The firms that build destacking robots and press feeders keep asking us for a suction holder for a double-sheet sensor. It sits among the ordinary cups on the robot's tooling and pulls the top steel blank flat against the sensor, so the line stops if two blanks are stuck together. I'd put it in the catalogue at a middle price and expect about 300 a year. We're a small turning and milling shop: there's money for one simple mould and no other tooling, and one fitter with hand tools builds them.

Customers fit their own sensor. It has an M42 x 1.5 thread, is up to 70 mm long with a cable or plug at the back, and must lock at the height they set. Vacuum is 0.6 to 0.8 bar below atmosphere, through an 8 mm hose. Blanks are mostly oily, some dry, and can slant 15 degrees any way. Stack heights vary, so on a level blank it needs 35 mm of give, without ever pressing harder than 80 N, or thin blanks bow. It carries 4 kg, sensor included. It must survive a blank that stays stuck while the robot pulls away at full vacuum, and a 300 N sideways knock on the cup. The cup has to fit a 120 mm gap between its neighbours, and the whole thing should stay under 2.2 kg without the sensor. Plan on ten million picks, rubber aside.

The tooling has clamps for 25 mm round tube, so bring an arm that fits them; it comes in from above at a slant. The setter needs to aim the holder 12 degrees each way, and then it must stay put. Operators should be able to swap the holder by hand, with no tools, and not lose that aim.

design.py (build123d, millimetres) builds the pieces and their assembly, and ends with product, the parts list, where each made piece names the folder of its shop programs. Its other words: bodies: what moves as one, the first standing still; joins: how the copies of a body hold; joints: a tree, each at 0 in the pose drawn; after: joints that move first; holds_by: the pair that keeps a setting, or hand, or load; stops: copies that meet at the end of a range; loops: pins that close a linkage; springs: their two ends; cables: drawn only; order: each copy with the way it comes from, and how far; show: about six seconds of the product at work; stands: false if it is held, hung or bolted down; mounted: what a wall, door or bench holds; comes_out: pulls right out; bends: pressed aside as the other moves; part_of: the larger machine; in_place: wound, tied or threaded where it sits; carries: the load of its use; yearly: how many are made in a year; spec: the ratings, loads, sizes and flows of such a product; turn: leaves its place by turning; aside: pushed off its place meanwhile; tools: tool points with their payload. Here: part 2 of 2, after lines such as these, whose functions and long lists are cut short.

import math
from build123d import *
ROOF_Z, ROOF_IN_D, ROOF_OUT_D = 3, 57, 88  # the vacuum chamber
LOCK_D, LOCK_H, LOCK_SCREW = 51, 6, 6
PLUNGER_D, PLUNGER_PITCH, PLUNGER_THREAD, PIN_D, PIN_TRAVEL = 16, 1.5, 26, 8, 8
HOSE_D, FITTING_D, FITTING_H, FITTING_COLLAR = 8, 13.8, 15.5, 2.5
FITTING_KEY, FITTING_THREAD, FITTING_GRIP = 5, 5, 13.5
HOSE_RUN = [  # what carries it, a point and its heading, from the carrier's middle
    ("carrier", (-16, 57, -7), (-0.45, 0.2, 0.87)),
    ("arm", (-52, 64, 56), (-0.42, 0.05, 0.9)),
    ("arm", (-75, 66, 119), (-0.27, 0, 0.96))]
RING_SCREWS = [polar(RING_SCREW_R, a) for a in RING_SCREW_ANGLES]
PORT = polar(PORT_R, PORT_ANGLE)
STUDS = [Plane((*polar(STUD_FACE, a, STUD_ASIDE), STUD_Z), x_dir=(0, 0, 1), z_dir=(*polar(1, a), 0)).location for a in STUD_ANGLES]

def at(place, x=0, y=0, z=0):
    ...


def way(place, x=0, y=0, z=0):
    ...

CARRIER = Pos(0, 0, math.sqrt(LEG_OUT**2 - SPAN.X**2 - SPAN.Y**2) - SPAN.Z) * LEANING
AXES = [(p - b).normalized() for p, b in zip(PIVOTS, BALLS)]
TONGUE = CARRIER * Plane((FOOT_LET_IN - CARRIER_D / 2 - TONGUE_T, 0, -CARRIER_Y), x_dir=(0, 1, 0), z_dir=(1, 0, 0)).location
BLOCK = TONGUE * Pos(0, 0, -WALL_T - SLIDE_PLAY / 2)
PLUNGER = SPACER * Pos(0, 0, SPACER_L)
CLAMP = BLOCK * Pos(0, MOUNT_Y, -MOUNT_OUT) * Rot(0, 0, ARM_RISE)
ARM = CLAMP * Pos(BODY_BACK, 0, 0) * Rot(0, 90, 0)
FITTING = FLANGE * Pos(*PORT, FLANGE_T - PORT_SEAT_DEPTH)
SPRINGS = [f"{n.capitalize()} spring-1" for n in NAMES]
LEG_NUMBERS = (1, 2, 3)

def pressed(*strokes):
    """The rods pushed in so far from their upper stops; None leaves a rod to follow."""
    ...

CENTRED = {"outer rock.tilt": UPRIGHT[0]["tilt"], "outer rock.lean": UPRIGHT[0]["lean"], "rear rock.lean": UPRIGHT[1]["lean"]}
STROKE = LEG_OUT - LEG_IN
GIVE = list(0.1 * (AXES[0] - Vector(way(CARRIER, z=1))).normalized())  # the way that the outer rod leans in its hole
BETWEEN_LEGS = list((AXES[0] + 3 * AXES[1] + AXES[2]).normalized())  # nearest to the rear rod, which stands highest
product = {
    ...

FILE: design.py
    # The one supply is vacuum, 0.6 to 0.8 bar below atmosphere, from the robot's ejector through this 8/6 polyurethane hose.
    # The holder has no electrics but an angled plug to suit the customer's sensor, which isn't modelled: the cable runs out between the legs or up through the carrier's opening.
    "cables": [{"d": HOSE_D, "finish": "#dfe3dc plastic", "through": [
        ["flange", at(FITTING, z=FITTING_H - FITTING_GRIP), [0, 0, 1]],
        ["flange", at(FITTING, z=FITTING_H + FITTING_COLLAR + LOCK_H + 2), [0, 0, 1]],
        *[[body, at(CARRIER, *point), way(CARRIER, *heading)] for body, point, heading in HOSE_RUN]]}],
    "order": [
        {"put": ["Clamp body-1"]},
        {"put": ["Arm tube-1"], "from": way(ARM, z=1), "travel": 30},
        {"put": ["Arm pin-1"], "from": way(CLAMP, z=-1), "travel": 30},
        {"group": "block", "steps": [
            {"put": ["Coupling block-1"]},
            {"put": ["Stop pin-1"], "from": way(BLOCK, z=1), "travel": 30},
            {"put": ["Mount ball-1"], "from": way(BLOCK, z=-1), "travel": 25}]},
        {"put": ["@block"], "from": way(CLAMP, x=-1), "travel": 100},
        {"put": ["Clamp cap-1"], "from": way(CLAMP, x=-1), "travel": 40},
        {"put": ["Hinge pin-1"], "from": way(CLAMP, z=-1), "travel": 25},
        {"put": ["Clamp screw-1"], "from": way(ARM, z=1), "travel": 30},
        {"group": "holder", "steps": [
            {"put": ["Ring insert-1"]},
            {"put": ["Suction ring-1"], "in_place": "poured"},
            {"put": ["Port O-ring-1"], "from": [0, 0, 1], "travel": 10},
            {"put": ["Flange-1"], "from": [0, 0, 1], "travel": 20},
            {"put": [f"Ring screw-{k + 1}" for k in range(len(RING_SCREWS))], "from": [0, 0, 1], "travel": 40},
            {"put": ["Fitting body-1", "Fitting collar-1"], "from": [0, 0, 1], "travel": 30},
            {"put": ["Lock ring-1"], "from": [0, 0, 1], "travel": 20},
            {"put": [f"Lock screw-{k}" for k in LEG_NUMBERS], "from": [0, 0, 1], "travel": 25},
            # Each rod takes its washer, and is screwed by its flats into a socket that stands in a collet; the stud then goes in by its hexagon.
            *[step for k, u, s in zip(LEG_NUMBERS, AXES, STUDS) for step in (
                {"group": f"leg {k}", "steps": [
                    {"put": [f"Rod-{k}"]},
                    {"put": [f"Washer-{k}"], "from": list(-u), "travel": 20},
                    {"put": [f"Ball stud-{k}", f"Ball socket-{k}"], "from": list(-u), "travel": 20}]},
                {"put": [f"@leg {k}"], "from": way(s, z=1), "travel": 30})],
            # A fork holds the three sockets upright. All that follows is threaded on the rods, which pilot it.
            *[{"put": [c], "from": list(u), "travel": t} for k, u, s in zip(LEG_NUMBERS, AXES, SPRINGS)
              for c, t in ((s, 125), (f"Sleeve-{k}", 110), (f"Guide O-ring-{k + 3}", 70))],
            {"put": ["Carrier-1"], "from": BETWEEN_LEGS, "travel": 70},
            *[{"put": [f"Guide O-ring-{k}"], "from": list(u), "travel": 60} for k, u in zip(LEG_NUMBERS, AXES)],
            {"put": ["Guide bush-1"], "from": list(AXES[0]), "travel": 55, "aside": {"Carrier-1": GIVE}},  # the carrier is still loose, and finds the crown
            *[{"put": [f"Guide bush-{k}"], "from": list(u), "travel": 80} for k, u in zip(LEG_NUMBERS[1:], AXES[1:])],
            *[{"put": [c], "from": list(u), "travel": 20} for k, u in zip(LEG_NUMBERS, AXES) for c in (f"Washer-{k + 3}", f"Lock nut-{k}")],
            {"put": ["Tongue-1"], "from": way(TONGUE, z=-1), "travel": 20},
            {"put": ["Carrier screw-1", "Carrier screw-2"], "from": way(TONGUE, z=-1), "travel": 30}]},
        {"put": ["@holder"], "from": way(TONGUE, x=-1), "travel": 100},
        {"put": ["Spacer-1"], "from": way(PLUNGER, z=1), "travel": 50},
        {"put": ["Plunger body-1", "Plunger knob-1"], "from": way(PLUNGER, z=1), "travel": 50},
    ],
    "show": [
        {"move": {**CENTRED, **pressed(STROKE, STROKE, STROKE), "swivel.turn": -30}, "seconds": 1.1},  # the rods give their whole stroke
        {"move": {**CENTRED, **pressed(0, 0, 0)}, "seconds": 0.7},  # off the sheet, the springs square the flange
        {"move": {**CENTRED, **pressed(18, 4, 0)}, "seconds": 0.7},  # it follows a sheet that slants one way
        {"move": {**CENTRED, **pressed(8, 25, 21)}, "seconds": 0.8},  # or the other
        {"move": {name: 0 for name in (*CENTRED, *pressed(0, 0, 0), "swivel.turn")}, "seconds": 1.1},  # it lands, and the ring lies flat
        {"move": {"lock pin": PIN_TRAVEL}, "seconds": 0.4},  # tool change
        {"move": {"coupling": 50}, "seconds": 0.7},
        {"move": {"coupling": 0}, "seconds": 0.7},
        {"move": {"lock pin": 0}, "seconds": 0.3},
    ],
    "tools": [{"on": "Suction ring-1", "at": [0, 0, 0], "payload_kg": 4}],
    "bends": [[f"Guide O-ring-{k + more}", f"{n}-{k}"] for n, more in (("Guide bush", 0), ("Sleeve", 3)) for k in LEG_NUMBERS],
    "carries": [{"on": ["Suction ring-1"], "newtons": 40}],
    "spec": {
        "grams": 1900,
        "mates": [["Flange-1", "M42x1.5"], ["Lock ring-1", "M42x1.5"], ["Flange-1", "G1/8"]],
        "flows": [{"of": "air", "bar": 0.8, "in": at(FITTING, z=FITTING_H), "out": [*PORT, ROOF_Z], "bore": FITTING_KEY}],  # below atmosphere, so it flows from out to in
        "loads": [
            {"on": "Suction ring-1", "newtons": 550, "way": [0, 0, -1]},  # a stuck sheet pulls off at the full 0.8 bar, with a fifth in hand
            {"on": "Flange-1", "newtons": 300, "way": [1, 0, 0]},  # a knock
        ],
    },
    "stands": False,
    "mounted": ["Arm tube-1"],
    "part_of": "destacking robot's tooling",
}
